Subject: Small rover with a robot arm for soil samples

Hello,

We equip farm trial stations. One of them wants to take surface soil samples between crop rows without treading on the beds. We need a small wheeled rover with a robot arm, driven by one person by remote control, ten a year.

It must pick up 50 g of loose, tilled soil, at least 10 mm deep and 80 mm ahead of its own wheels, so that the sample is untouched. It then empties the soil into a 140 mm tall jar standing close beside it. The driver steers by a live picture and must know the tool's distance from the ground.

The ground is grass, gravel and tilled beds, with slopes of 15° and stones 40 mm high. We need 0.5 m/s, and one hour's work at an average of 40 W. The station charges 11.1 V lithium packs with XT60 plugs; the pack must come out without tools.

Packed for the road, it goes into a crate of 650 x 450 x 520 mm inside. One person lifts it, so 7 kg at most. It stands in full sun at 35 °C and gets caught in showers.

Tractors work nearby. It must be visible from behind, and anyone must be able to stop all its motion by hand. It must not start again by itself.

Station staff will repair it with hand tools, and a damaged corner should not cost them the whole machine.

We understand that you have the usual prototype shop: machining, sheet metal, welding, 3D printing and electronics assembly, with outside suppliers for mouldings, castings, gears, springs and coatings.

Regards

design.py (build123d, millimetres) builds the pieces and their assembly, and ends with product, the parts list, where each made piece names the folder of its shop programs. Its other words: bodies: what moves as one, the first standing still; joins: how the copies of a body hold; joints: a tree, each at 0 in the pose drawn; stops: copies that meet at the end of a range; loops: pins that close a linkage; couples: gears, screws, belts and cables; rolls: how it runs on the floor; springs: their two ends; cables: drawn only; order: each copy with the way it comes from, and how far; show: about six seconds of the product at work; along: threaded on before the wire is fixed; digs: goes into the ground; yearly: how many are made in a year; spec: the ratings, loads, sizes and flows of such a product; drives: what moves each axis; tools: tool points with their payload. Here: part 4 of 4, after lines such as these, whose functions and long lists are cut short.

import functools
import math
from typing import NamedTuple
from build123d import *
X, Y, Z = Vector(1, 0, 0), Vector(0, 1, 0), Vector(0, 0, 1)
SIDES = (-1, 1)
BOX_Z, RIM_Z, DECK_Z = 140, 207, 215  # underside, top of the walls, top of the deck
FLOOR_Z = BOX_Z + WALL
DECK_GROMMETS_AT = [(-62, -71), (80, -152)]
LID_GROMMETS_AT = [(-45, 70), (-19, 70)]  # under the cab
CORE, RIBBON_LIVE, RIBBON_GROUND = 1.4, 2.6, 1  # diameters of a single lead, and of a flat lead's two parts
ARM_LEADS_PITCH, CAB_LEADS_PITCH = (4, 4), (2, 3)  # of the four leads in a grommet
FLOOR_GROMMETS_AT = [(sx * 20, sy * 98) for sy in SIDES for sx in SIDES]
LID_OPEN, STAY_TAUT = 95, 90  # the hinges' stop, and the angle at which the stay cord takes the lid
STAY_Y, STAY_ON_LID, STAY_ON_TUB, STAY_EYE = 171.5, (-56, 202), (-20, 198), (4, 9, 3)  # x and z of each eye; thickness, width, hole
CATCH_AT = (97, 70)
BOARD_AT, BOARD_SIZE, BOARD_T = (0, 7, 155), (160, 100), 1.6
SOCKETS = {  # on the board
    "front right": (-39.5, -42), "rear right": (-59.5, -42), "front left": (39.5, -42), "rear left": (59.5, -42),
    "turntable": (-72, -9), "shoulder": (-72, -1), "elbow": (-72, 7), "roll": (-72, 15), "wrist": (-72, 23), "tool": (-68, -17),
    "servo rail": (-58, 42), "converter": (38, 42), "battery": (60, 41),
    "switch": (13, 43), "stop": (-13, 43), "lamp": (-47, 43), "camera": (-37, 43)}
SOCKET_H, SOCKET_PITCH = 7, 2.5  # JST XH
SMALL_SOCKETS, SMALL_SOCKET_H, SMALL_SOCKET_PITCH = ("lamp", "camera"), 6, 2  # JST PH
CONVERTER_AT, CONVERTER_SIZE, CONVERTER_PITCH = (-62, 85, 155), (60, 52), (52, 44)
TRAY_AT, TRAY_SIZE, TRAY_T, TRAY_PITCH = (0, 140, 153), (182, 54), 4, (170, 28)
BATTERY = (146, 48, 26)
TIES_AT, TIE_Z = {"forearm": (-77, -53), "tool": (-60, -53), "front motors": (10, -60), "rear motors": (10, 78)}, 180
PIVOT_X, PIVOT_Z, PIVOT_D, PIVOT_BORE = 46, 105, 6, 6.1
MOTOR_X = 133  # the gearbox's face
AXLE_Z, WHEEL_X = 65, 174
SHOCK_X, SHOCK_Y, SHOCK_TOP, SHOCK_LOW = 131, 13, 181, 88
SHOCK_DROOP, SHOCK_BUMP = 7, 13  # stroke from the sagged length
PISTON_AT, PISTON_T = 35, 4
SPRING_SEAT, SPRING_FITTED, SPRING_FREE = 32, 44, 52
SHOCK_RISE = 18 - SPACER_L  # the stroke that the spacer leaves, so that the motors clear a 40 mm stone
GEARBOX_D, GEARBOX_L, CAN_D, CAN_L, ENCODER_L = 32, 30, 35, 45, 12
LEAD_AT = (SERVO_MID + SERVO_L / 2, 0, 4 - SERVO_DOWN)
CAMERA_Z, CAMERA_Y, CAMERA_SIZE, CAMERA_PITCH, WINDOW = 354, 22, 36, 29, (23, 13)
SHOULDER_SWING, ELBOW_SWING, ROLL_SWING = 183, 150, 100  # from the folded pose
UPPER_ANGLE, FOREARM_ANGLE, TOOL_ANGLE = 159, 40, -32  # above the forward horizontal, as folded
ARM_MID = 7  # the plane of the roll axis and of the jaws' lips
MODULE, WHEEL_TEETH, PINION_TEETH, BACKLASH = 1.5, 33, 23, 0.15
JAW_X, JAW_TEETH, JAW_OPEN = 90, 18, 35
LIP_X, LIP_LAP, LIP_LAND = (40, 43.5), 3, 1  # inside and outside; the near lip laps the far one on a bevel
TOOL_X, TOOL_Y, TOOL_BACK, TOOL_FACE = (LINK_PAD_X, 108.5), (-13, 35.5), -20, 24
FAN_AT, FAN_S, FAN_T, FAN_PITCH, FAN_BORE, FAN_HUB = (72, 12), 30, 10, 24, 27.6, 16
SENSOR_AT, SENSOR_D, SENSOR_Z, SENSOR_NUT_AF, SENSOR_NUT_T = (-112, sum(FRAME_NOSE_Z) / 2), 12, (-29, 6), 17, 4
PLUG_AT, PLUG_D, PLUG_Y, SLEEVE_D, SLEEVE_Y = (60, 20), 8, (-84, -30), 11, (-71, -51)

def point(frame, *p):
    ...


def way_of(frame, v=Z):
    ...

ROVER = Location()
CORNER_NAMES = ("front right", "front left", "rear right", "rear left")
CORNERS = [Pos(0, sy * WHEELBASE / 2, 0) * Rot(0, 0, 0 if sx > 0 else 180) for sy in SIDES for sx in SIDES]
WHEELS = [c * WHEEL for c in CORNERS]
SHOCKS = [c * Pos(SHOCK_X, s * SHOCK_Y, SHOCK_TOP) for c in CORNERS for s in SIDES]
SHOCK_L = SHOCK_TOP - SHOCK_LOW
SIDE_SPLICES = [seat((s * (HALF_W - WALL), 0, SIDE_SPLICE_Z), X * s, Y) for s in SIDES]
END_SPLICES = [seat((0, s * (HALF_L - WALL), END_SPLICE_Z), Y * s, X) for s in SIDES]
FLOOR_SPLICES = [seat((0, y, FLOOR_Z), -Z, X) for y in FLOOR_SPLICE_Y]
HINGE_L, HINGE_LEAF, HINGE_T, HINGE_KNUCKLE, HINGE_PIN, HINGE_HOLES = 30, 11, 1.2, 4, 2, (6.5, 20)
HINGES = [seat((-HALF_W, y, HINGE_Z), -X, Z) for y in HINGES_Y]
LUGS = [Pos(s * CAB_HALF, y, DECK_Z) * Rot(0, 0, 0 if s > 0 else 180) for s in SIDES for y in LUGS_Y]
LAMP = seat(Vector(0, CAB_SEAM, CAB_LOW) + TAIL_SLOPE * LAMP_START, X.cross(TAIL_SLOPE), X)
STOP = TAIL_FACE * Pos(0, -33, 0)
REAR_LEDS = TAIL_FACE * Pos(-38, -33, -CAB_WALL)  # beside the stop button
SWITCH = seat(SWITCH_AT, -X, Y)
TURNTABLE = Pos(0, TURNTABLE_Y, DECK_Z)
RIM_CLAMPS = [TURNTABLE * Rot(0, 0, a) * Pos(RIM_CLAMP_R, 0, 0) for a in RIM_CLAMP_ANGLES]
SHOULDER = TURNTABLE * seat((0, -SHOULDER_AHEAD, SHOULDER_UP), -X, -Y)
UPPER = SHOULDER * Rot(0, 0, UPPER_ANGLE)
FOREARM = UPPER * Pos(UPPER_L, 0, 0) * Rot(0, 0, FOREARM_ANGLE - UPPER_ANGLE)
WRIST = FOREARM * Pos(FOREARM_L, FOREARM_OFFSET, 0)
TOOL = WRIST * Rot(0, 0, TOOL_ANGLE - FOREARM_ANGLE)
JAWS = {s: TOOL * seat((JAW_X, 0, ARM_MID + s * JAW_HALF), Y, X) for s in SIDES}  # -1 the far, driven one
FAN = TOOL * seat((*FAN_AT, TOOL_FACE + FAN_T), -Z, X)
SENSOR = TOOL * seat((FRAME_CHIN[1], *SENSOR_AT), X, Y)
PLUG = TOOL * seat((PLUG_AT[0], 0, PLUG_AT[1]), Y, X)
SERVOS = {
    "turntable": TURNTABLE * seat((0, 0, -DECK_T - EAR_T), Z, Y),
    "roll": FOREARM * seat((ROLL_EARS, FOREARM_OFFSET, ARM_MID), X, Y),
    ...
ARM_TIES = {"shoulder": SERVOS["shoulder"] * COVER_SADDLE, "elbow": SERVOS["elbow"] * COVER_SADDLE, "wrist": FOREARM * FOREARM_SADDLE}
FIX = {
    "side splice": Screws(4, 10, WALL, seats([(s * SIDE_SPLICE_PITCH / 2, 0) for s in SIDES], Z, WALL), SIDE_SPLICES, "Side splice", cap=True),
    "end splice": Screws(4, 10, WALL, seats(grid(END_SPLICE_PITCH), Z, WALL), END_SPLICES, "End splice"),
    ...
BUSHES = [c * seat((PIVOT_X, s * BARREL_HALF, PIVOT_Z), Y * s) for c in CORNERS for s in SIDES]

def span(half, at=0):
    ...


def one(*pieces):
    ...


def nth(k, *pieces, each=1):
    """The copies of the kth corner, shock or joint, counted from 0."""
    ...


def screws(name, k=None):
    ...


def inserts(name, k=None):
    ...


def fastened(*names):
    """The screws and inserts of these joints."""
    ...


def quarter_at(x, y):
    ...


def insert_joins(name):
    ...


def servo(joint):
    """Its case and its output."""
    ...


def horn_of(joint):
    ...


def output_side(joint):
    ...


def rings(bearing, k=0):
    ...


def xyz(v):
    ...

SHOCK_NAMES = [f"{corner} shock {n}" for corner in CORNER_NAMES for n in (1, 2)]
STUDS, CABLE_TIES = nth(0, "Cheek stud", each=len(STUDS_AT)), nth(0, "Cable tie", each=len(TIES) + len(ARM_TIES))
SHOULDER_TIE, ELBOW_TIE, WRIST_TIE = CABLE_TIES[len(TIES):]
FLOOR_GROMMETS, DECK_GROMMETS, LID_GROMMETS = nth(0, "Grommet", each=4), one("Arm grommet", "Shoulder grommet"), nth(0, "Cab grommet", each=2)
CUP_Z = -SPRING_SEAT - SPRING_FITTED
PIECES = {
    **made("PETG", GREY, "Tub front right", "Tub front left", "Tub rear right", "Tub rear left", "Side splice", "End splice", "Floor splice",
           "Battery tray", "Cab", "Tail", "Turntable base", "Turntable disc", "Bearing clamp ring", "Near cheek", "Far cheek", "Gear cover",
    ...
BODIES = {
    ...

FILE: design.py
    "tool": one("Tool link", "Tool block", "Tool frame", "Near jaw pin", "Far jaw sleeve", "Jaw pin washer", "Fan frame", "Distance sensor", "Tool plug", "Tool plug sleeve")
    + nth(1, "Horn spigot") + nth(1, "Wrist bearing inner ring", each=2) + nth(0, "Sensor nut", "Jaw pin clip", each=2) + output_side("wrist") + servo("jaw")[:1]
    + fastened("link", "frame", "fan", "jaw ears", "jaw pivot"),
    "far jaw": one("Far jaw") + output_side("jaw"),
    "near jaw": one("Near jaw"),
    "fan rotor": one("Fan rotor"),
    **{f"{name} arm": nth(k, "Swing arm", "Gear motor", "Wheel bearing housing", "Wheel bearing outer ring", "Pivot screw", "Pivot washer", "Pivot locknut")
       + nth(4 + k, "Shock bolt", "Shock locknut") + screws("motor", k) for k, name in enumerate(CORNER_NAMES)},
    **{f"{name} wheel": nth(k, "Rim", "Tyre", "Tyre foam", "Hex adapter", "Wheel bearing inner ring", "Gear motor shaft") + nth(k, "Bead ring", "Set screw", each=2)
       + screws("wheel", k) for k, name in enumerate(CORNER_NAMES)},
    **{f"{name} body": nth(k, "Shock body", "Shock spring") for k, name in enumerate(SHOCK_NAMES)},
    **{f"{name} rod": nth(k, "Shock rod", "Shock rod end", "Shock spacer") for k, name in enumerate(SHOCK_NAMES)}}


def joined(how, host, copies):
    return [[copy, host, how] for copy in copies]


JOINS = [
    *[join for name in FIX if FIX[name].insert for join in insert_joins(name)],
    *joined("glue", "Tub front right-1", one("Narrow grille")), *joined("glue", "Tub front left-1", one("Wide grille")),
    *joined("glue", quarter_at(*CATCH_AT), one("Magnet")), *joined("glue", "Lid-1", nth(1, "Magnet")),
    *[[copy, quarter_at(*at), "snap"] for copy, at in zip(FLOOR_GROMMETS, FLOOR_GROMMETS_AT)],
    *joined("snap", "Front deck-1", DECK_GROMMETS), *joined("snap", "Lid-1", LID_GROMMETS),
    *[[copy, quarter_at(*at), "tie"] for copy, at in zip(CABLE_TIES, TIES_AT.values())],
    *[join for host in one("Battery", "Battery tray") for join in joined("tie", host, nth(0, "Battery strap", each=2))],
    *[join for k in range(4) for join in joined("press", *nth(k, "Pivot bracket"), nth(k, "Pivot bush", each=2))],
    *[join for k in range(4) for join in joined("glue", *nth(k, "Rim"), nth(k, "Tyre") + nth(k, "Bead ring", each=2))],
    *joined("glue", "Cab-1", one("Front pane", "Visor")),  # a bead of silicone, which peels when the camera is changed
    *joined("glue", "Front pane-1", one("Camera window")),  # solvent cement, all round
    *joined("glue", "Tail-1", one("Tail reflector", "Rear LED cluster")), *joined("glue", "Lamp housing-1", nth(0, "LED cluster", each=2)), *joined("glue", "Near cheek-1", STUDS),
    [SHOULDER_TIE, "Servo cover-1", "tie"], [ELBOW_TIE, "Servo cover-2", "tie"], [WRIST_TIE, "Forearm block-1", "tie"],
    # Epoxy bonds these outer rings; a retaining compound that can be parted bonds these inner rings
    *joined("glue", "Idler plate-1", rings("Idler")[:1]),
    *[join for k, cap in enumerate(one("Roll cap", "Wrist cap")) for join in joined("glue", cap, nth(k, "Wrist bearing outer ring", each=2))],
    *[join for k in (0, 1) for join in joined("glue", *nth(k, "Horn spigot"), nth(k, "Wrist bearing inner ring", each=2))],
    *[nth(k, "Wheel bearing inner ring", "Hex adapter") + ["glue"] for k in range(4)],
    *[nth(k, "Shock spacer", "Shock rod") + ["press"] for k in range(len(SHOCK_NAMES))],
    *joined("glue", "Gear plate-1", rings("Pinion")[:1]),  # retaining compound
    *[["Cross pin-1", host, "press"] for host in one("Shoulder shaft", "Shoulder wheel")],
    *joined("snap", "Near jaw pin-1", nth(0, "Jaw pin clip", each=2)),
    ["Tool plug-1", "Tool frame-1", "snap"]]


# ---------------------------------------------------------------- joints and drives
def hinge(name, on, moves, frame, axis=Z, at=(0, 0, 0), **more):
    return {"name": name, "type": "hinge", "on": on, "moves": moves, "at": xyz(point(frame, *at)), "axis": xyz(way_of(frame, axis)), **more}


def swing_at(stroke):
    """The swing arm's angle when its shocks are pushed in so far."""
    arm, tower = math.hypot(SHOCK_X - PIVOT_X, SHOCK_LOW - PIVOT_Z), math.hypot(SHOCK_X - PIVOT_X, SHOCK_TOP - PIVOT_Z)
    opening = lambda length: math.degrees(math.acos((arm ** 2 + tower ** 2 - length ** 2) / (2 * arm * tower)))
    return round(opening(SHOCK_L) - opening(SHOCK_L - stroke), 2)


SWING = [swing_at(-SHOCK_DROOP), swing_at(SHOCK_RISE)]
JOINTS = [  # the controller keeps the arm off the cab, the wheels and the ground
    hinge("turntable", "chassis", "turret", TURNTABLE, range=[-90, 90]),
    hinge("shoulder", "turret", "upper arm", SHOULDER, -Z, range=[0, SHOULDER_SWING], after={"elbow": 52, "wrist pitch": 150}),
    hinge("shoulder pinion", "turret", "pinion", SERVOS["shoulder"], -Z),
    hinge("elbow", "upper arm", "forearm", FOREARM, range=[0, ELBOW_SWING], after={"shoulder": 45}),
    hinge("wrist roll", "forearm", "wrist", SERVOS["roll"], range=[-ROLL_SWING, ROLL_SWING]),
    hinge("wrist pitch", "wrist", "tool", WRIST, range=[FOREARM_ANGLE - TOOL_ANGLE + s * 90 for s in SIDES], after={"elbow": 20}),
    hinge("grab", "tool", "far jaw", JAWS[-1], range=[0, JAW_OPEN]),
    hinge("near jaw", "tool", "near jaw", JAWS[1], range=[-JAW_OPEN, 0]),
    hinge("fan", "tool", "fan rotor", FAN),  # it runs whenever the drive rail is live
    hinge("lid", "chassis", "lid", HINGES[0], -Y, (0, 0, HINGE_KNUCKLE / 2), range=[0, LID_OPEN], after={"turntable": -90}, holds_by=nth(0, "Magnet", each=2)),
    *[hinge(f"{name} swing", "chassis", f"{name} arm", corner, -Y, (PIVOT_X, 0, PIVOT_Z), range=SWING) for name, corner in zip(CORNER_NAMES, CORNERS)],
    *[hinge(f"{name} wheel", f"{name} arm", f"{name} wheel", Pos(place.position), X) for name, place in zip(CORNER_NAMES, WHEELS)],
    *[hinge(f"{name} eye", "chassis", f"{name} body", place, Y) for name, place in zip(SHOCK_NAMES, SHOCKS)],
    *[{**hinge(name, f"{name} body", f"{name} rod", place, at=(0, 0, -PISTON_AT), range=[-SHOCK_DROOP, SHOCK_RISE]), "type": "slide"}
      for name, place in zip(SHOCK_NAMES, SHOCKS)]]
STOPS = [
    {"joint": "grab", "at": 0, "between": one("Far jaw", "Near jaw")},
    {"joint": "elbow", "at": 0, "between": one("Forearm block", "Upper arm")},
    {"joint": "lid", "at": 0, "between": ["Lid-1", quarter_at(*CATCH_AT)]},
    {"joint": "lid", "at": LID_OPEN, "between": one("Hinge lid leaf", "Hinge wall leaf")},
    *[{"joint": f"{name} swing", "at": end, "between": nth(2 * k, part, "Shock body")} for k, name in enumerate(CORNER_NAMES)
      for end, part in zip(SWING, ("Shock rod", "Shock spacer"))]]
DRIVES = [  # a servo is rated at what its fuse holds, under half of its stall torque; a wheel's peak is that at its bridge's current limit
    *[{"joint": joint, "by": servo(unit), "rated": rated, "peak": peak, "speed": speed} for joint, unit, rated, peak, speed in (
        ("turntable", "turntable", 0.65, 2, 60), ("shoulder", "shoulder", 1.95, 4.3, 45), ("elbow", "elbow", 1.4, 2.9, 60),
        ("wrist roll", "roll", 0.65, 2, 90), ("wrist pitch", "wrist", 0.65, 2, 90), ("grab", "jaw", 0.65, 2, 90))],
    *[{"joint": f"{name} wheel", "by": nth(k, "Gear motor", "Gear motor shaft"), "rated": 0.5, "peak": 1.2, "speed": 600} for k, name in enumerate(CORNER_NAMES)]]


# ---------------------------------------------------------------- order of assembly
# The arm is built folded, and each servo is powered and held at its folded angle while its horn and link go on. From the middle of its 270 degrees,
# against its joint's positive way, that angle is: turntable and roll 0, shoulder 131.3, elbow 75, wrist pitch 72, grab 17.5. Each range then lies in the middle of the travel.
# The horn's 25 teeth and 4 holes set a link within 1.8 degrees, and the controller trims the rest. The elbow is set with the forearm on its heel;
# the shoulder with a pin through cheek and upper arm, and with the pinion's dot toward the wheel.
# The cheeks find their line on the shaft, the gear cover its place by the pinion's journal, and each wheel bearing's housing by its adapter, before their screws go in.
# The turntable's servo goes in last, from below, and finds its place by the spline. The rim clamps' screws are tightened to 0.3 N m.
# The jaws are meshed shut, lip on lip. Nothing in the grab is glued: two clips free the near jaw, five screws the far one, and the servo then lifts out.
# Screws that go into a metal thread, and the set screws, get thread lock. The shaft's end screw is tightened to 2 N m, since the wheel's pin takes its pull.
DRIVER_ROOM = 60


def put(copies, way, travel=60):
    return {"put": copies, "from": xyz(way), "travel": travel}


def group(name, first, *steps):
    return {"group": name, "steps": [{"put": first}, *steps]}


def from_seats(copies, places, travel):
    """One step for each way that the seats face."""
    ways = [xyz(way_of(place)) for place in places]
    return [put([copy for copy, w in zip(copies, ways) if w == way], way, travel) for n, way in enumerate(ways) if way not in ways[:n]]


def screw_in(*names, k=None):
    return [step for name in names for step in from_seats(screws(name, k), FIX[name].places(k=k), FIX[name].length + DRIVER_ROOM)]


def melt_in(*names, k=None):
    return [step for name in names for step in from_seats(inserts(name, k), FIX[name].places(k=k), FIX[name].insert + 2)]


def horn_on(joint):
    return [put(horn_of(joint), way_of(SERVOS[joint]), 30), *screw_in(f"{joint} spline")]


def splice_steps(name, frames):
    return [step for k, frame in enumerate(frames) for step in (
        group(f"{name} {k + 1}", nth(k, FIX[name].host), *melt_in(name, k=k)), put([f"@{name} {k + 1}"], -way_of(frame), 20))] + screw_in(name)


def corner_steps(k):
    name, out, along = CORNER_NAMES[k], way_of(CORNERS[k], X), way_of(CORNERS[k], Y)
    shocks = [2 * k, 2 * k + 1]
    return [
        group(f"{name} bracket", nth(k, "Pivot bracket"), *melt_in("bracket", k=k), *from_seats(nth(k, "Pivot bush", each=2), BUSHES[2 * k:2 * k + 2], 12)),
        put([f"@{name} bracket"], -Z), *screw_in("bracket", k=k),
        group(f"{name} hub", nth(k, "Hex adapter"), put(rings("Wheel", k), -out, 30)),
        group(f"{name} arm", nth(k, "Swing arm"), put(nth(k, "Gear motor", "Gear motor shaft"), -out, 130), put(nth(k, "Wheel bearing housing"), out, 20),
              put([f"@{name} hub"], out, 35), put(nth(k, "Set screw", each=2), Z, 10), *screw_in("motor", k=k)),
        put([f"@{name} arm"], out, 110), put(nth(k, "Pivot screw"), -Y, 75), put(nth(k, "Pivot washer"), Y, 15), put(nth(k, "Pivot locknut"), Y, 15),
        *[step for n in shocks for step in (
            group(SHOCK_NAMES[n], nth(n, "Shock body", "Shock rod"), put(nth(n, "Shock spacer"), -Z, 30), put(nth(n, "Shock spring"), -Z), put(nth(n, "Shock rod end"), -Z, 15)),
            put([f"@{SHOCK_NAMES[n]}"], out, 30))],
        put(nth(4 + k, "Shock locknut"), along, 15), put(nth(4 + k, "Shock bolt"), -along),
        put(nth(k, "Shock block"), Z), *screw_in("shock block", k=k), put(nth(k, "Shock bolt"), -Y, 50), put(nth(k, "Shock locknut"), Y, 12),
        group(f"{name} tyre", nth(k, "Tyre"), put(nth(k, "Tyre foam"), out), put(nth(k, "Rim"), out),
              put(nth(2 * k, "Bead ring"), -out, 12), put(nth(2 * k + 1, "Bead ring"), out, 12)),
        put([f"@{name} tyre"], out), *screw_in("wheel", k=k)]


NEAR, ALONG_FOREARM, TOOL_UP = way_of(SHOULDER), way_of(FOREARM, X), way_of(TOOL, Y)
ORDER = [
    {"put": one("Tub front right")}, put(one("Tub front left"), X), put(one("Tub rear right"), Y), put(one("Tub rear left"), X + Y),
    *splice_steps("floor splice", FLOOR_SPLICES), *splice_steps("side splice", SIDE_SPLICES), *splice_steps("end splice", END_SPLICES),
    *melt_in("deck", "shock block", "board", "converter", "tray"),
    *[step for k in range(4) for step in corner_steps(k)],
    {"put": one("Narrow grille", "Wide grille"), "path": [[0, 15, 0], [0, 0, 70]]}, put(one("Magnet"), Z, 10), put(FLOOR_GROMMETS, Z, 10),
    put(one("Main board", "Servo converter"), Z), *screw_in("board", "converter"),
    group("battery", one("Battery tray"), put(one("Battery"), Z, 30), {"put": nth(0, "Battery strap", each=2), "in_place": "tied"}),
    put(["@battery"], Z), *screw_in("tray"),

    group("near cheek", one("Near cheek"), *melt_in("near cheek"), put(STUDS, NEAR, 8)),
    group("gear plate", one("Gear plate"), put(rings("Pinion"), NEAR, 10)),
    group("shaft", one("Shoulder shaft"), put(one("Shoulder wheel"), -NEAR, 25), put(one("Cross pin"), way_of(UPPER, -Y), 40)),
    group("upper arm", one("Upper arm"), *melt_in("hub", "idler"), put(one("Arm hub"), -NEAR, 20), *screw_in("hub")),
    group("spacer", one("Cheek spacer"), *melt_in("spacer")),
    group("fork", one("Far cheek"), *melt_in("far cheek", "gear plate"), put(rings("Shoulder", 1), -NEAR, 12), put(["@gear plate"], -NEAR, 10), *screw_in("gear plate"),
          put(["@shaft"], -NEAR, 75), put(one("Shaft key"), way_of(UPPER, X), 10), put(["@upper arm"], NEAR), put(nth(1, "Shaft collar"), NEAR, 30),
          put(["@spacer"], NEAR, 10), put(["@near cheek"], NEAR, 25), put(rings("Shoulder"), NEAR, 20), put(one("Shaft collar"), NEAR, 15),
          put(one("Shaft washer"), NEAR, 5), *screw_in("shaft end", "spacer")),
    group("disc", one("Turntable disc"), *melt_in("clamp ring"), put(horn_of("turntable"), -Z, 10), *screw_in("turntable horn"),
          put(["@fork"], Z, 20), *screw_in("near cheek", "far cheek")),
    group("turntable", one("Turntable base"), *melt_in("red ring"), put(rings("Turntable"), Z, 15), put(one("Turntable ring"), Z, 10), *screw_in("red ring"),
          put(["@disc"], Z, 20), put(one("Bearing clamp ring"), -Z, 15), *screw_in("clamp ring")),
    group("front deck", one("Front deck"), *melt_in("rim clamp", "turntable ears"), put(DECK_GROMMETS, Z, 10), put(["@turntable"], Z, 20),
          *[put(nth(k, "Rim clamp"), way_of(place, X), 8) for k, place in enumerate(RIM_CLAMPS)], put(screws("rim clamp"), Z),
          put(servo("turntable"), -Z, 25), *screw_in("turntable ears")),
    put(["@front deck"], Z), *screw_in("deck"),

    group("gear case", one("Gear cover"), *melt_in("shoulder ears"), put(servo("shoulder"), -NEAR, 25), put(one("Servo cover"), -NEAR, 35),
          *screw_in("shoulder ears"), *horn_on("shoulder"), put(one("Shoulder pinion"), NEAR, 20), *screw_in("shoulder horn")),
    put(["@gear case"], -NEAR, 30), *screw_in("gear cover"),

    group("roll cap", one("Roll cap"), *melt_in("roll ears"), *[put(rings("Wrist", k), ALONG_FOREARM, 12) for k in (0, 1)]),
    group("forearm block", one("Forearm block"), *melt_in("elbow plate", "idler plate"), put(servo("roll"), ALONG_FOREARM, 35), *horn_on("roll"),
          put(["@roll cap"], ALONG_FOREARM, 25), *screw_in("roll ears"), put(one("Horn spigot"), ALONG_FOREARM, 12),
          put(one("Wrist holder"), ALONG_FOREARM, 10), *screw_in("roll horn")),
    group("forearm", one("Elbow plate"), *melt_in("elbow ears"), put(servo("elbow"), NEAR, 25), put(nth(1, "Servo cover"), NEAR, 35),
          *screw_in("elbow ears"), *horn_on("elbow"), put(["@forearm block"], -NEAR, 20), *screw_in("elbow plate")),
    put(["@forearm"], NEAR), *screw_in("elbow horn"),
    group("idler", one("Idler plate"), put(rings("Idler"), -NEAR, 10), put(one("Idler sleeve"), NEAR, 10)),
    put(["@idler"], -NEAR, 10), *screw_in("idler plate", "idler"),

    group("wrist cap", one("Wrist cap"), *melt_in("wrist ears"), *[put(rings("Wrist", k), -NEAR, 12) for k in (2, 3)]),
    put(servo("wrist"), NEAR, 30), *horn_on("wrist"), put(["@wrist cap"], -NEAR, 20), *screw_in("wrist ears"), put(nth(1, "Horn spigot"), -NEAR, 12),
    group("tool frame", one("Tool frame"), put(nth(1, "Sensor nut"), -TOOL_UP, 40), put(one("Distance sensor"), way_of(SENSOR), 35),
          put(one("Sensor nut"), way_of(SENSOR), 20)),
    group("tool", one("Tool block"), *melt_in("link", "frame", "fan", "jaw ears", "jaw pivot"), put(servo("jaw"), TOOL_UP, 50), *screw_in("jaw ears"),
          put(horn_of("jaw"), TOOL_UP, 10), put(one("Far jaw"), way_of(TOOL, X), 50), *screw_in("jaw spline", "jaw horn"),
          put(one("Far jaw sleeve"), -TOOL_UP, 20), *screw_in("jaw pivot"), put(one("Near jaw"), NEAR, 50), put(one("Near jaw pin"), TOOL_UP, 85),
          put(one("Jaw pin washer"), TOOL_UP, 15), put(nth(0, "Jaw pin clip", each=2), NEAR, 20),
          put(one("Fan frame", "Fan rotor"), NEAR, 15), *screw_in("fan"),
          put(["@tool frame"], -TOOL_UP, 20), *screw_in("frame"), put(one("Tool plug", "Tool plug sleeve"), NEAR, 15),
          put(one("Tool link"), -NEAR, 10), *screw_in("link")),
    put(["@tool"], -NEAR), *screw_in("wrist horn"),
    {"put": CABLE_TIES, "in_place": "tied"},

    group("lamp", one("Lamp housing"), put(one("LED cluster"), X, 8), put(nth(1, "LED cluster"), -X, 8)),
    group("tail", one("Tail"), *melt_in("tail", "lamp"), put(one("Stop button body", "Stop button head"), way_of(STOP), 40),
          put(one("Stop button nut"), -way_of(STOP), 32), {"put": one("Rear LED cluster"), "path": [xyz(way_of(STOP) * -10), [-20, -110, 0]]}, put(one("Tail reflector"), way_of(STOP), 10), put(["@lamp"], way_of(LAMP), 20), *screw_in("lamp")),
    group("switch pod", one("Switch pod"), *melt_in("pod"), put(one("Main switch"), -X, 25), put(one("Switch nut"), X, 20)),
    *[group(f"lug {k + 1}", nth(k, "Cab lug"), *melt_in("lug foot", k=k)) for k in range(4)],
    group("pane", one("Front pane"), put(one("Camera window"), Y, 10)),
    group("cab", one("Cab"), *melt_in("camera", "lug"), put(one("Camera"), -Y, 40), *screw_in("camera"), put(["@switch pod"], Z, 20), *screw_in("pod"),
          put(["@tail"], Y, 20), *screw_in("tail"), put(one("Visor"), -Z, 185), put(["@pane"], -Z, 165),
          *[put([f"@lug {k + 1}"], way_of(place, X), 10) for k, place in enumerate(LUGS)], *screw_in("lug")),
    group("lid", one("Lid"), put(nth(1, "Magnet"), -Z, 10), put(LID_GROMMETS, Z, 10), put(["@cab"], Z, 20), *screw_in("lug foot"),
          *[put(nth(k, "Hinge wall leaf", "Hinge lid leaf"), -X, 10) for k in (0, 1)], put(nth(1, "Hinge screw", each=4), -X, 12)),
    {"put": ["@lid"], "path": [[0, 0, 10], [0, 240, 0]]}, put(nth(0, "Hinge screw", each=4), -X, 12)]


# ---------------------------------------------------------------- cables
def run(body, *points, frame=ROVER, way=None):
    return [(body, point(frame, *p), way and way_of(frame, way)) for p in points]


def cable(d, finish, *runs):
    """Where no way is given, it heads midway between the ways to its neighbours."""
    bodies, points, ways = zip(*[station[:3] for stations in runs for station in stations])
    chords = [(b - a).normalized() for a, b in zip(points, points[1:])]
    headings = [way or (a + b).normalized() for way, a, b in zip(ways, chords[:1] + chords, chords + chords[-1:])]
    return {"d": d, "finish": finish, "through": [[body, xyz(p), xyz(h)] for body, p, h in zip(bodies, points, headings)]}


def ribbon(finish, *runs, across=Y + Z):
    # A flat lead: the supply and signal cores as one, with the ground core beside them
    live, ground = cable(RIBBON_LIVE, finish, *runs), []
    for (body, p, heading), (_, _, _, *held) in zip(live["through"], [station for stations in runs for station in stations]):
        across = held[0] if held else (across - Vector(heading) * across.dot(Vector(heading))).normalized()
        ground.append([body, xyz(Vector(p) + across * (RIBBON_LIVE + RIBBON_GROUND) / 2), heading])
    return [live, {"d": RIBBON_GROUND, "finish": BROWN, "through": ground}]


def lead_of(joint, body, length=12):
    return run(body, (-1.5, 0, 0), (length, 0, 0), frame=SERVOS[joint] * Pos(LEAD_AT), way=X)


def down_through(body, at, shift=(0, 0)):
    return run(body, *[(at[0] + shift[0], at[1] + shift[1], DECK_Z + z) for z in (3, -7)], way=-Z)


def flat_through(at, side, shift=(0, 0)):
    """The deck's grommet holds a flat lead with its ground core to that side."""
    return [(*station, side) for station in down_through("chassis", at, shift)]


def through_arm_grommet(sx, sy):
    return flat_through(DECK_GROMMETS_AT[0], Y * sy, (sx * ARM_LEADS_PITCH[0] / 2, sy * ARM_LEADS_PITCH[1] / 2))

def into_socket(name, shift=0, height=SOCKET_H):
    x, y = SOCKETS[name]
    return run("chassis", (x + shift, y, BOARD_T + height), frame=Pos(BOARD_AT), way=-Z)


def under_tie(name, x, z):
    """Toward the board, at that place in the bundle."""
    way = math.copysign(1, BOARD_AT[1] - TIES_AT[name][1])
    return run("chassis", *[(x, way * y, z) for y in (-5, 7)], frame=Pos(*TIES_AT[name], TIE_Z), way=Y * way)


def arm_tie(name, body, x):
    return run(body, (x, -2, 0), frame=ARM_TIES[name], way=-Z)


def motor_cable(k):
    name, (x, y) = CORNER_NAMES[k], FLOOR_GROMMETS_AT[k]
    sx, sy, end = math.copysign(1, x), math.copysign(1, y), MOTOR_X - GEARBOX_L - CAN_L - ENCODER_L
    socket_x, socket_y = (a + b for a, b in zip(SOCKETS[name], BOARD_AT))
    tie = "front motors" if y < 0 else "rear motors"
    tie_x = TIES_AT[tie][0]
    onward = [(tie_x + sx * 10, -38, 186), (socket_x - sx * 8, socket_y + 2, 182)] if y < 0 else [
        (tie_x + sx * 4, 50, 190), (sx * 30, 10, 195), (socket_x - sx * 3, socket_y + 22, 192), (socket_x, socket_y + 4, 181)]
    return cable(3.5, "black rubber", run(f"{name} arm", (end, 0, AXLE_Z), (end - 10, 0, AXLE_Z), frame=CORNERS[k]),
                 run("chassis", (sx * 16, sy * 132, 68), (sx * 14, sy * 108, 90), (x, y, BOX_Z - 12), (x, y, FLOOR_Z + 10), (tie_x + sx * 6, y - sy * 3, 177)),
                 under_tie(tie, sx * 1.75, 1.3), run("chassis", *onward), into_socket(name))


def core(pole):
    return "red rubber" if pole < 0 else "black rubber"


def lid_cable(name, grommet, pole, row, lane, *runs):
    """One core of a pair. It lies in a loop under the lid, so that the lid can open."""
    x, y, lane = SOCKETS[name][0], LID_GROMMETS_AT[grommet][1], lane + pole
    height, pitch = (SMALL_SOCKET_H, SMALL_SOCKET_PITCH) if name in SMALL_SOCKETS else (SOCKET_H, SOCKET_PITCH)
    return cable(CORE, core(pole), *runs, down_through("lid", LID_GROMMETS_AT[grommet], (pole * CAB_LEADS_PITCH[0] / 2, row * CAB_LEADS_PITCH[1] / 2)),
                 run("chassis", (-5, y + 26 + lane, 192), (46 + lane, y + 22, 194), (44 + lane, y - 2, 196), (x + 14, 52 + lane / 2, 186)), into_socket(name, pole * pitch / 2, height))


def converter_pair(name, side, *points):
    terminal = Pos(CONVERTER_AT) * Pos(side * 25, 0, 12)
    return [cable(3, core(s), run("chassis", (0, s * 3, 0), frame=terminal, way=Z), run("chassis", *[(x + side * s * 1.5, y + s * 1.5, z) for x, y, z in points]),
                  into_socket(name, side * s * 2.5, 12)) for s in SIDES]


def stay_cord():
    """Polyester, 600 N, knotted behind each eye. It takes the open lid's weight before the hinges' heels meet, and hangs in a loop when the lid is shut."""
    (lid_x, lid_z), (tub_x, tub_z), half = STAY_ON_LID, STAY_ON_TUB, STAY_EYE[0] / 2
    pin, middle = Pos(point(HINGES[0], 0, 0, HINGE_KNUCKLE / 2)), (lid_x + tub_x) / 2
    length = (point(pin * Rot(0, -STAY_TAUT, 0) * pin.inverse(), lid_x, 0, lid_z) - Vector(tub_x, 0, tub_z)).length
    r = (tub_x - middle - half) / 2
    low = (lid_z + tub_z - length) / 2 + half + (math.pi - 2) * r
    along = lambda body, way, *points: run(body, *[(x, STAY_Y, z) for x, z in points], way=way)
    return cable(2, "black fabric", along("lid", X, *[(x, lid_z) for x in span(half, lid_x)]), along("chassis", -Z, (middle - r, lid_z - r), (middle - r, low + r)),
                 along("chassis", X, (middle, low)), along("chassis", Z, (middle + r, low + r), (middle + r, tub_z - r)), along("chassis", X, *[(x, tub_z) for x in span(half, tub_x)]))


WHITE, ORANGE, PINK, BROWN, GREEN = "#d8d8d4 rubber", "#d9692f rubber", "#d9a9a0 rubber", "#7a4428 rubber", "#1fa35c rubber"
# Rails
#   Pack, 11.1 V, 25 A: XT60 lead to the board, then a 25 A fuse.
#   Logic, 5 V, 1 A: converter on the board behind a 1.5 A fuse and the main switch. It feeds controller, camera and lamps;
#     a 3.3 V regulator behind it feeds the encoders, the watchdog, two current monitors and the converter that reads distance, pack, stop button and drive rail.
#   Drive, 11.1 V, 22 A at most: 30 A relay, whose coil lies behind the main switch and the stop button. Four DRV8871 bridges limit each motor to 2.9 A.
#     A holding relay lies beside that coil, and both return through its contact. Nothing on the drive rail can pull them in, so a pushed rover stays dead.
#     A watchdog drops both if the controller's beat stays away for 0.1 s. After a stop they stay out until the operator resets:
#     only the start of a new beat bridges the contact, for 80 ms. Its second pole tells the controller.
#   Servo, 6.8 V, 20 A, against 14.4 A with all six stalled: bought converter on the drive rail, so that the stop button cuts it too.
#     Each servo lies behind a 20 milliohm shunt and a resettable fuse that trips under its stall current: 1.5 A for 2.2 A, and 2.5 A for 2.8 A at shoulder and elbow.
#     The controller backs a blocked servo off, allows over a third of the stall current for 10 s, and closes the grab only until it takes 0.6 A.
#     Unpowered, the arm sinks against its gears; it is folded on the forearm's heel before switching off and before a reset.
#   Tool, 5 V, 0.5 A: small converter on the board, on the drive rail behind a fuse. It feeds fan and distance sensor, so that the stop button cuts them too.
# Cables
#   Each gear motor: six cores to its bridge and the controller (motor pair, encoder supply, two channels).
#   Turntable, shoulder, elbow, roll and wrist servos: three cores each to a keyed socket (servo rail, ground, pulse); the potentiometers are read inside.
#   Tool: six cores to the in-line plug, and from there to the jaw servo, the fan and the distance sensor. Its plug at the board has seven poles, and fits no motor's socket.
#   The arm's leads are tied on the arm and in the tub. All their slack lies above the deck, and none slides in a grommet.
#   Cab: two cores each for main switch and stop button (JST XH), and for lamp and camera (JST PH), so that no 5 V load fits a socket with the pack's voltage.
CABLES = [
    *[motor_cable(k) for k in range(4)],
    *[cable(3.5, core(s), run("chassis", (BATTERY[0] / 2, TRAY_AT[1] + s * 3, 175), way=X),
            run("chassis", (89 + s * 2, 124, 178), (78 + s * 2, 96, 186), (63 + s * 3, 64, 188)), into_socket("battery", s * -3.6, 10)) for s in SIDES],
    *converter_pair("converter", 1, (-24, 80, 186), (24, 56, 187)), *converter_pair("servo rail", -1, (-83, 76, 187), (-63, 57, 187)),
    *ribbon(ORANGE, lead_of("turntable", "chassis"), run("chassis", (-14, -86, 184), (-64, -78, 180)), under_tie("forearm", 0, 1),
            run("chassis", (-73, -14, 181)), into_socket("turntable"), across=Z),
    *ribbon(ORANGE, lead_of("shoulder", "turret", 10), arm_tie("shoulder", "turret", 0),
            run("turret", (90, -122, 354), (101, -114, 348), (101, -86, 322), (99, -86, 294), (95, -118, 284)), run("chassis", (90, -148, 274), (81, -148, 254), (80, -152, 235)),
            flat_through(DECK_GROMMETS_AT[1], X), run("chassis", (84, -138, 190), (84, -92, 186), (50, -78, 192), (-36, -78, 192)),
            under_tie("tool", 0, 1), run("chassis", (-68, -6, 182)), into_socket("shoulder"), across=-X),
    *ribbon(PINK, lead_of("elbow", "forearm", 10), arm_tie("elbow", "forearm", 1.4),
            run("chassis", (-56, -42, 287), (-56, -28, 277), (-54, -22, 256), (-52, -16, 232), (-38, -14, 221), (-20, -14, 218), (12, -14, 218), (23, -24, 218), (12, -34, 218),
                (-44, -36, 219), (-60, -46, 227), (-64, -60, 229)),
            through_arm_grommet(-1, 1), run("chassis", (-70, -68, 190)), under_tie("forearm", -1.8, 1.2), run("chassis", (-76, 2, 183)),
            into_socket("elbow"), across=-X),
    *ribbon(ORANGE, lead_of("roll", "forearm", 10), run("forearm", (58, 49, 11), (43, 40, 24), (10, 26, 38), (-20, 16, 48), frame=FOREARM), arm_tie("elbow", "forearm", -1.4),
            run("chassis", (-50, -56, 288), (-50, -78, 280), (-50, -78, 262), (-48, -30, 236), (-32, -20, 223), (6, -19, 221), (16, -29, 221), (6, -39, 221),
                (-38, -41, 222), (-52, -50, 229), (-58, -61, 229)),
            through_arm_grommet(1, 1), run("chassis", (-66, -69, 192)), under_tie("forearm", 1.8, 1.8), run("chassis", (-73, 10, 186)),
            into_socket("roll"), across=-X),
    *ribbon(ORANGE, lead_of("wrist", "wrist", 2), run("wrist", (-33, -184, 456), (-41, -175, 446), (-35, -150, 426)), run("forearm", (-29, -122, 409)), arm_tie("wrist", "forearm", -1.4),
            run("forearm", (-33, -98, 378), (-34, -110, 356)), run("turret", (-34, -131, 313), (-34, -135, 283), (-35, -136, 258), (-41, -120, 247), (-41, -96, 254)),
            run("chassis", (-46, -72, 242), (-42, -48, 234), (-20, -40, 227), (-8, -28, 226), (-20, -16, 226), (-52, -18, 224), (-66, -34, 223), (-67, -58, 230)),
            through_arm_grommet(-1, -1), run("chassis", (-63, -70, 190)), under_tie("tool", -1.8, 1.2), run("chassis", (-68, 18, 184)), into_socket("wrist")),
    *ribbon(WHITE, run("wrist", (-26, -203, 440), (-29, -198, 456), (-38, -184, 461), (-44, -170, 440), (-38, -148, 422)), run("forearm", (-30, -122, 405)), arm_tie("wrist", "forearm", 1.4),
            run("forearm", (-35, -103, 378), (-38, -114, 358), (-38, -122, 340)), run("turret", (-39, -136, 314), (-46, -143, 283), (-41, -143, 260), (-52, -140, 244), (-56, -116, 246)),
            run("chassis", (-52, -84, 246), (-47, -52, 239), (-30, -36, 232), (-32, -18, 230), (-54, -12, 227), (-70, -30, 222), (-72, -52, 224), (-66, -66, 232)),
            through_arm_grommet(1, -1), run("chassis", (-59, -70, 190)), under_tie("tool", 1.8, 1.2), run("chassis", (-64, -20, 180)), into_socket("tool"), across=-Y - Z),
    cable(4, GREEN, run("tool", (0, 0, PLUG_Y[1]), frame=PLUG, way=Z), run("tool", (53, -14, 23), (47, 0, 26), (41, 11, 27), frame=TOOL), run("wrist", (-26, -203, 440))),
    *ribbon(ORANGE, run("tool", (0, 0, PLUG_Y[0]), frame=PLUG, way=-Z),
            run("tool", (66, -100, 14), (88, -120, -16), (104, -140, -54), (106, -146, -80), (90, -141, -93), (69, -128, -94), (72, -114, -94), frame=TOOL),
            run("tool", (0, 0, SENSOR_Z[0]), frame=SENSOR, way=Z)),
    *ribbon("black rubber", lead_of("jaw", "tool", 1), run("tool", (105, -3, -1), (102, -3, 4), (93, -3, 5), (72, -3, 5), (52, -2, 9), (43, -14, 12), (42, -60, 15), (48, -88, 19), (56, -91, 20), frame=TOOL),
          run("tool", (-1, 0, PLUG_Y[0]), frame=PLUG)),
    *[cable(1, core(s), run("tool", (FAN_AT[0] - FAN_S / 2, -2, 28), (52, -5, 29), (46, -16, 26), (45, -60, 23), (50, -86, 23), (56, -89, 22), frame=TOOL * Pos(0, 0, 0.6 * s)),
            run("tool", (0, 0.6 * s - 2, PLUG_Y[0]), frame=PLUG)) for s in SIDES],
    *[lid_cable("camera", 0, s, -1, 0, run("lid", (s, CAMERA_Y + 3, CAMERA_Z - 4), way=Y),
                run("lid", (-2, 33, 338), (-14, 33, 275), (-38, 60, 238), frame=Pos(s, 0, 0)))
      for s in SIDES],
    *[lid_cable("lamp", 0, s, 1, 4, run("lid", (-41.4, 165.6, 293), (-30, 166, 293), (-8, 169, 293), (-1.5, 169.5, 284), (-3, 164, 270), (-18, 124, 252), (-40, 84, 238), frame=Pos(0, s, 0)))
      for s in SIDES],
    *[cable(CORE, core(s), run("lid", (-41.4, 170, 293), (0, 180, 295), (41.4, 170, 293), frame=Pos(0, s, 0))) for s in SIDES],
    *[cable(CORE, core(s), run("lid", (41.4, 165.6, 293), (30, 166, 293), (8, 169, 293), (3, 169.5, 284), (8, 172, 270), frame=Pos(0, s, 0)),
            run("lid", (22, 190 + 0.5 * s, 251 + 0.9 * s)), run("lid", (0, s, -14), (0, s, -1.6), frame=REAR_LEDS, way=Z)) for s in SIDES],
    *[lid_cable("switch", 1, s, -1, 8, run("lid", (0, 3 * s, -21), frame=SWITCH, way=-Z), run("lid", (-10 - 2 * s, 98, 281), (-20 + s, 72, 240)))
      for s in SIDES],
    *[lid_cable("stop", 1, s, 1, 12, run("lid", (0, 3.5 * s, -34), (0, 3.5 * s, -40), frame=STOP), run("lid", (-4 + s, 160, 236), (-10 + s, 124, 242), (-23 + s, 84, 236)))
      for s in SIDES],
    stay_cord()]

# The grab digs with the wrist rolled square and the tool leaning 15 degrees. The lips then lie level, 20 deep, and sweep 75 cm3 of soil;
# the frame stays 24 above the ground, and the sensor reads 22, within its range. The shoulder has 11 degrees left, which follow the ground 18 further down.
DIG = {"shoulder": 172.3, "elbow": 57.3, "wrist roll": 90, "wrist pitch": 72}
TOOL_POINT = point(TOOL, JAW_X + LIP_X[0], sum(TOOL_Y) / 2, ARM_MID)

product = {
    "name": "Four-wheel field rover robot with a servo arm and soil grab",
    "yearly": 10,
    "pieces": PIECES,
    "bodies": BODIES,
    "joins": JOINS,
    "joints": JOINTS,
    "stops": STOPS,
    "loops": [{"between": [f"{name} rod", f"{CORNER_NAMES[k // 2]} arm"], "at": xyz(point(SHOCKS[k], 0, 0, -SHOCK_L)), "axis": xyz(Y)}
              for k, name in enumerate(SHOCK_NAMES)],
    "couples": [{"follows": "shoulder pinion", "drive": "shoulder", "ratio": -WHEEL_TEETH / PINION_TEETH, "between": one("Shoulder pinion", "Shoulder wheel")},
                {"follows": "near jaw", "drive": "grab", "ratio": -1, "between": one("Near jaw", "Far jaw")}],
    "springs": [{"copy": f"Shock spring-{k + 1}", "from": [f"{name} body", xyz(point(SHOCKS[k], 0, 0, -SPRING_SEAT))],
                 "to": [f"{name} rod", xyz(point(SHOCKS[k], 0, 0, CUP_Z))]} for k, name in enumerate(SHOCK_NAMES)],
    "rolls": {"along": xyz(-Y), "wheels": [[f"{name} wheel", f"Tyre-{k + 1}"] for k, name in enumerate(CORNER_NAMES)]},
    "drives": DRIVES,
    "tools": [{"on": "Far jaw-1", "at": xyz(TOOL_POINT), "payload_kg": 0.05}],  # a full grab of soil
    "cables": CABLES,
    "order": ORDER,
    "digs": one("Far jaw", "Near jaw"),
    "show": [
        {"move": {"roll": 300, "elbow": 35, "wrist pitch": 60}, "seconds": 1},
        {"move": {"shoulder": 90, "elbow": 70, "grab": JAW_OPEN}, "seconds": 2},
        {"move": DIG | {"shoulder": 147, "elbow": 32}, "seconds": 1.4},
        {"move": DIG, "seconds": 0.7},
        {"move": {"grab": 0}, "seconds": 0.5},
        {"move": {"shoulder": 105, "elbow": 30}, "seconds": 1.5},
        {"move": {"turntable": -60, "elbow": 70, "wrist roll": 0, "wrist pitch": 5}, "seconds": 1.2},
        {"move": {"grab": JAW_OPEN}, "seconds": 0.5}],
    "spec": {"grams": 6000,
             "volts": 11.1, "watts": 40, "run_hours": 1, "use": "outdoor"}}
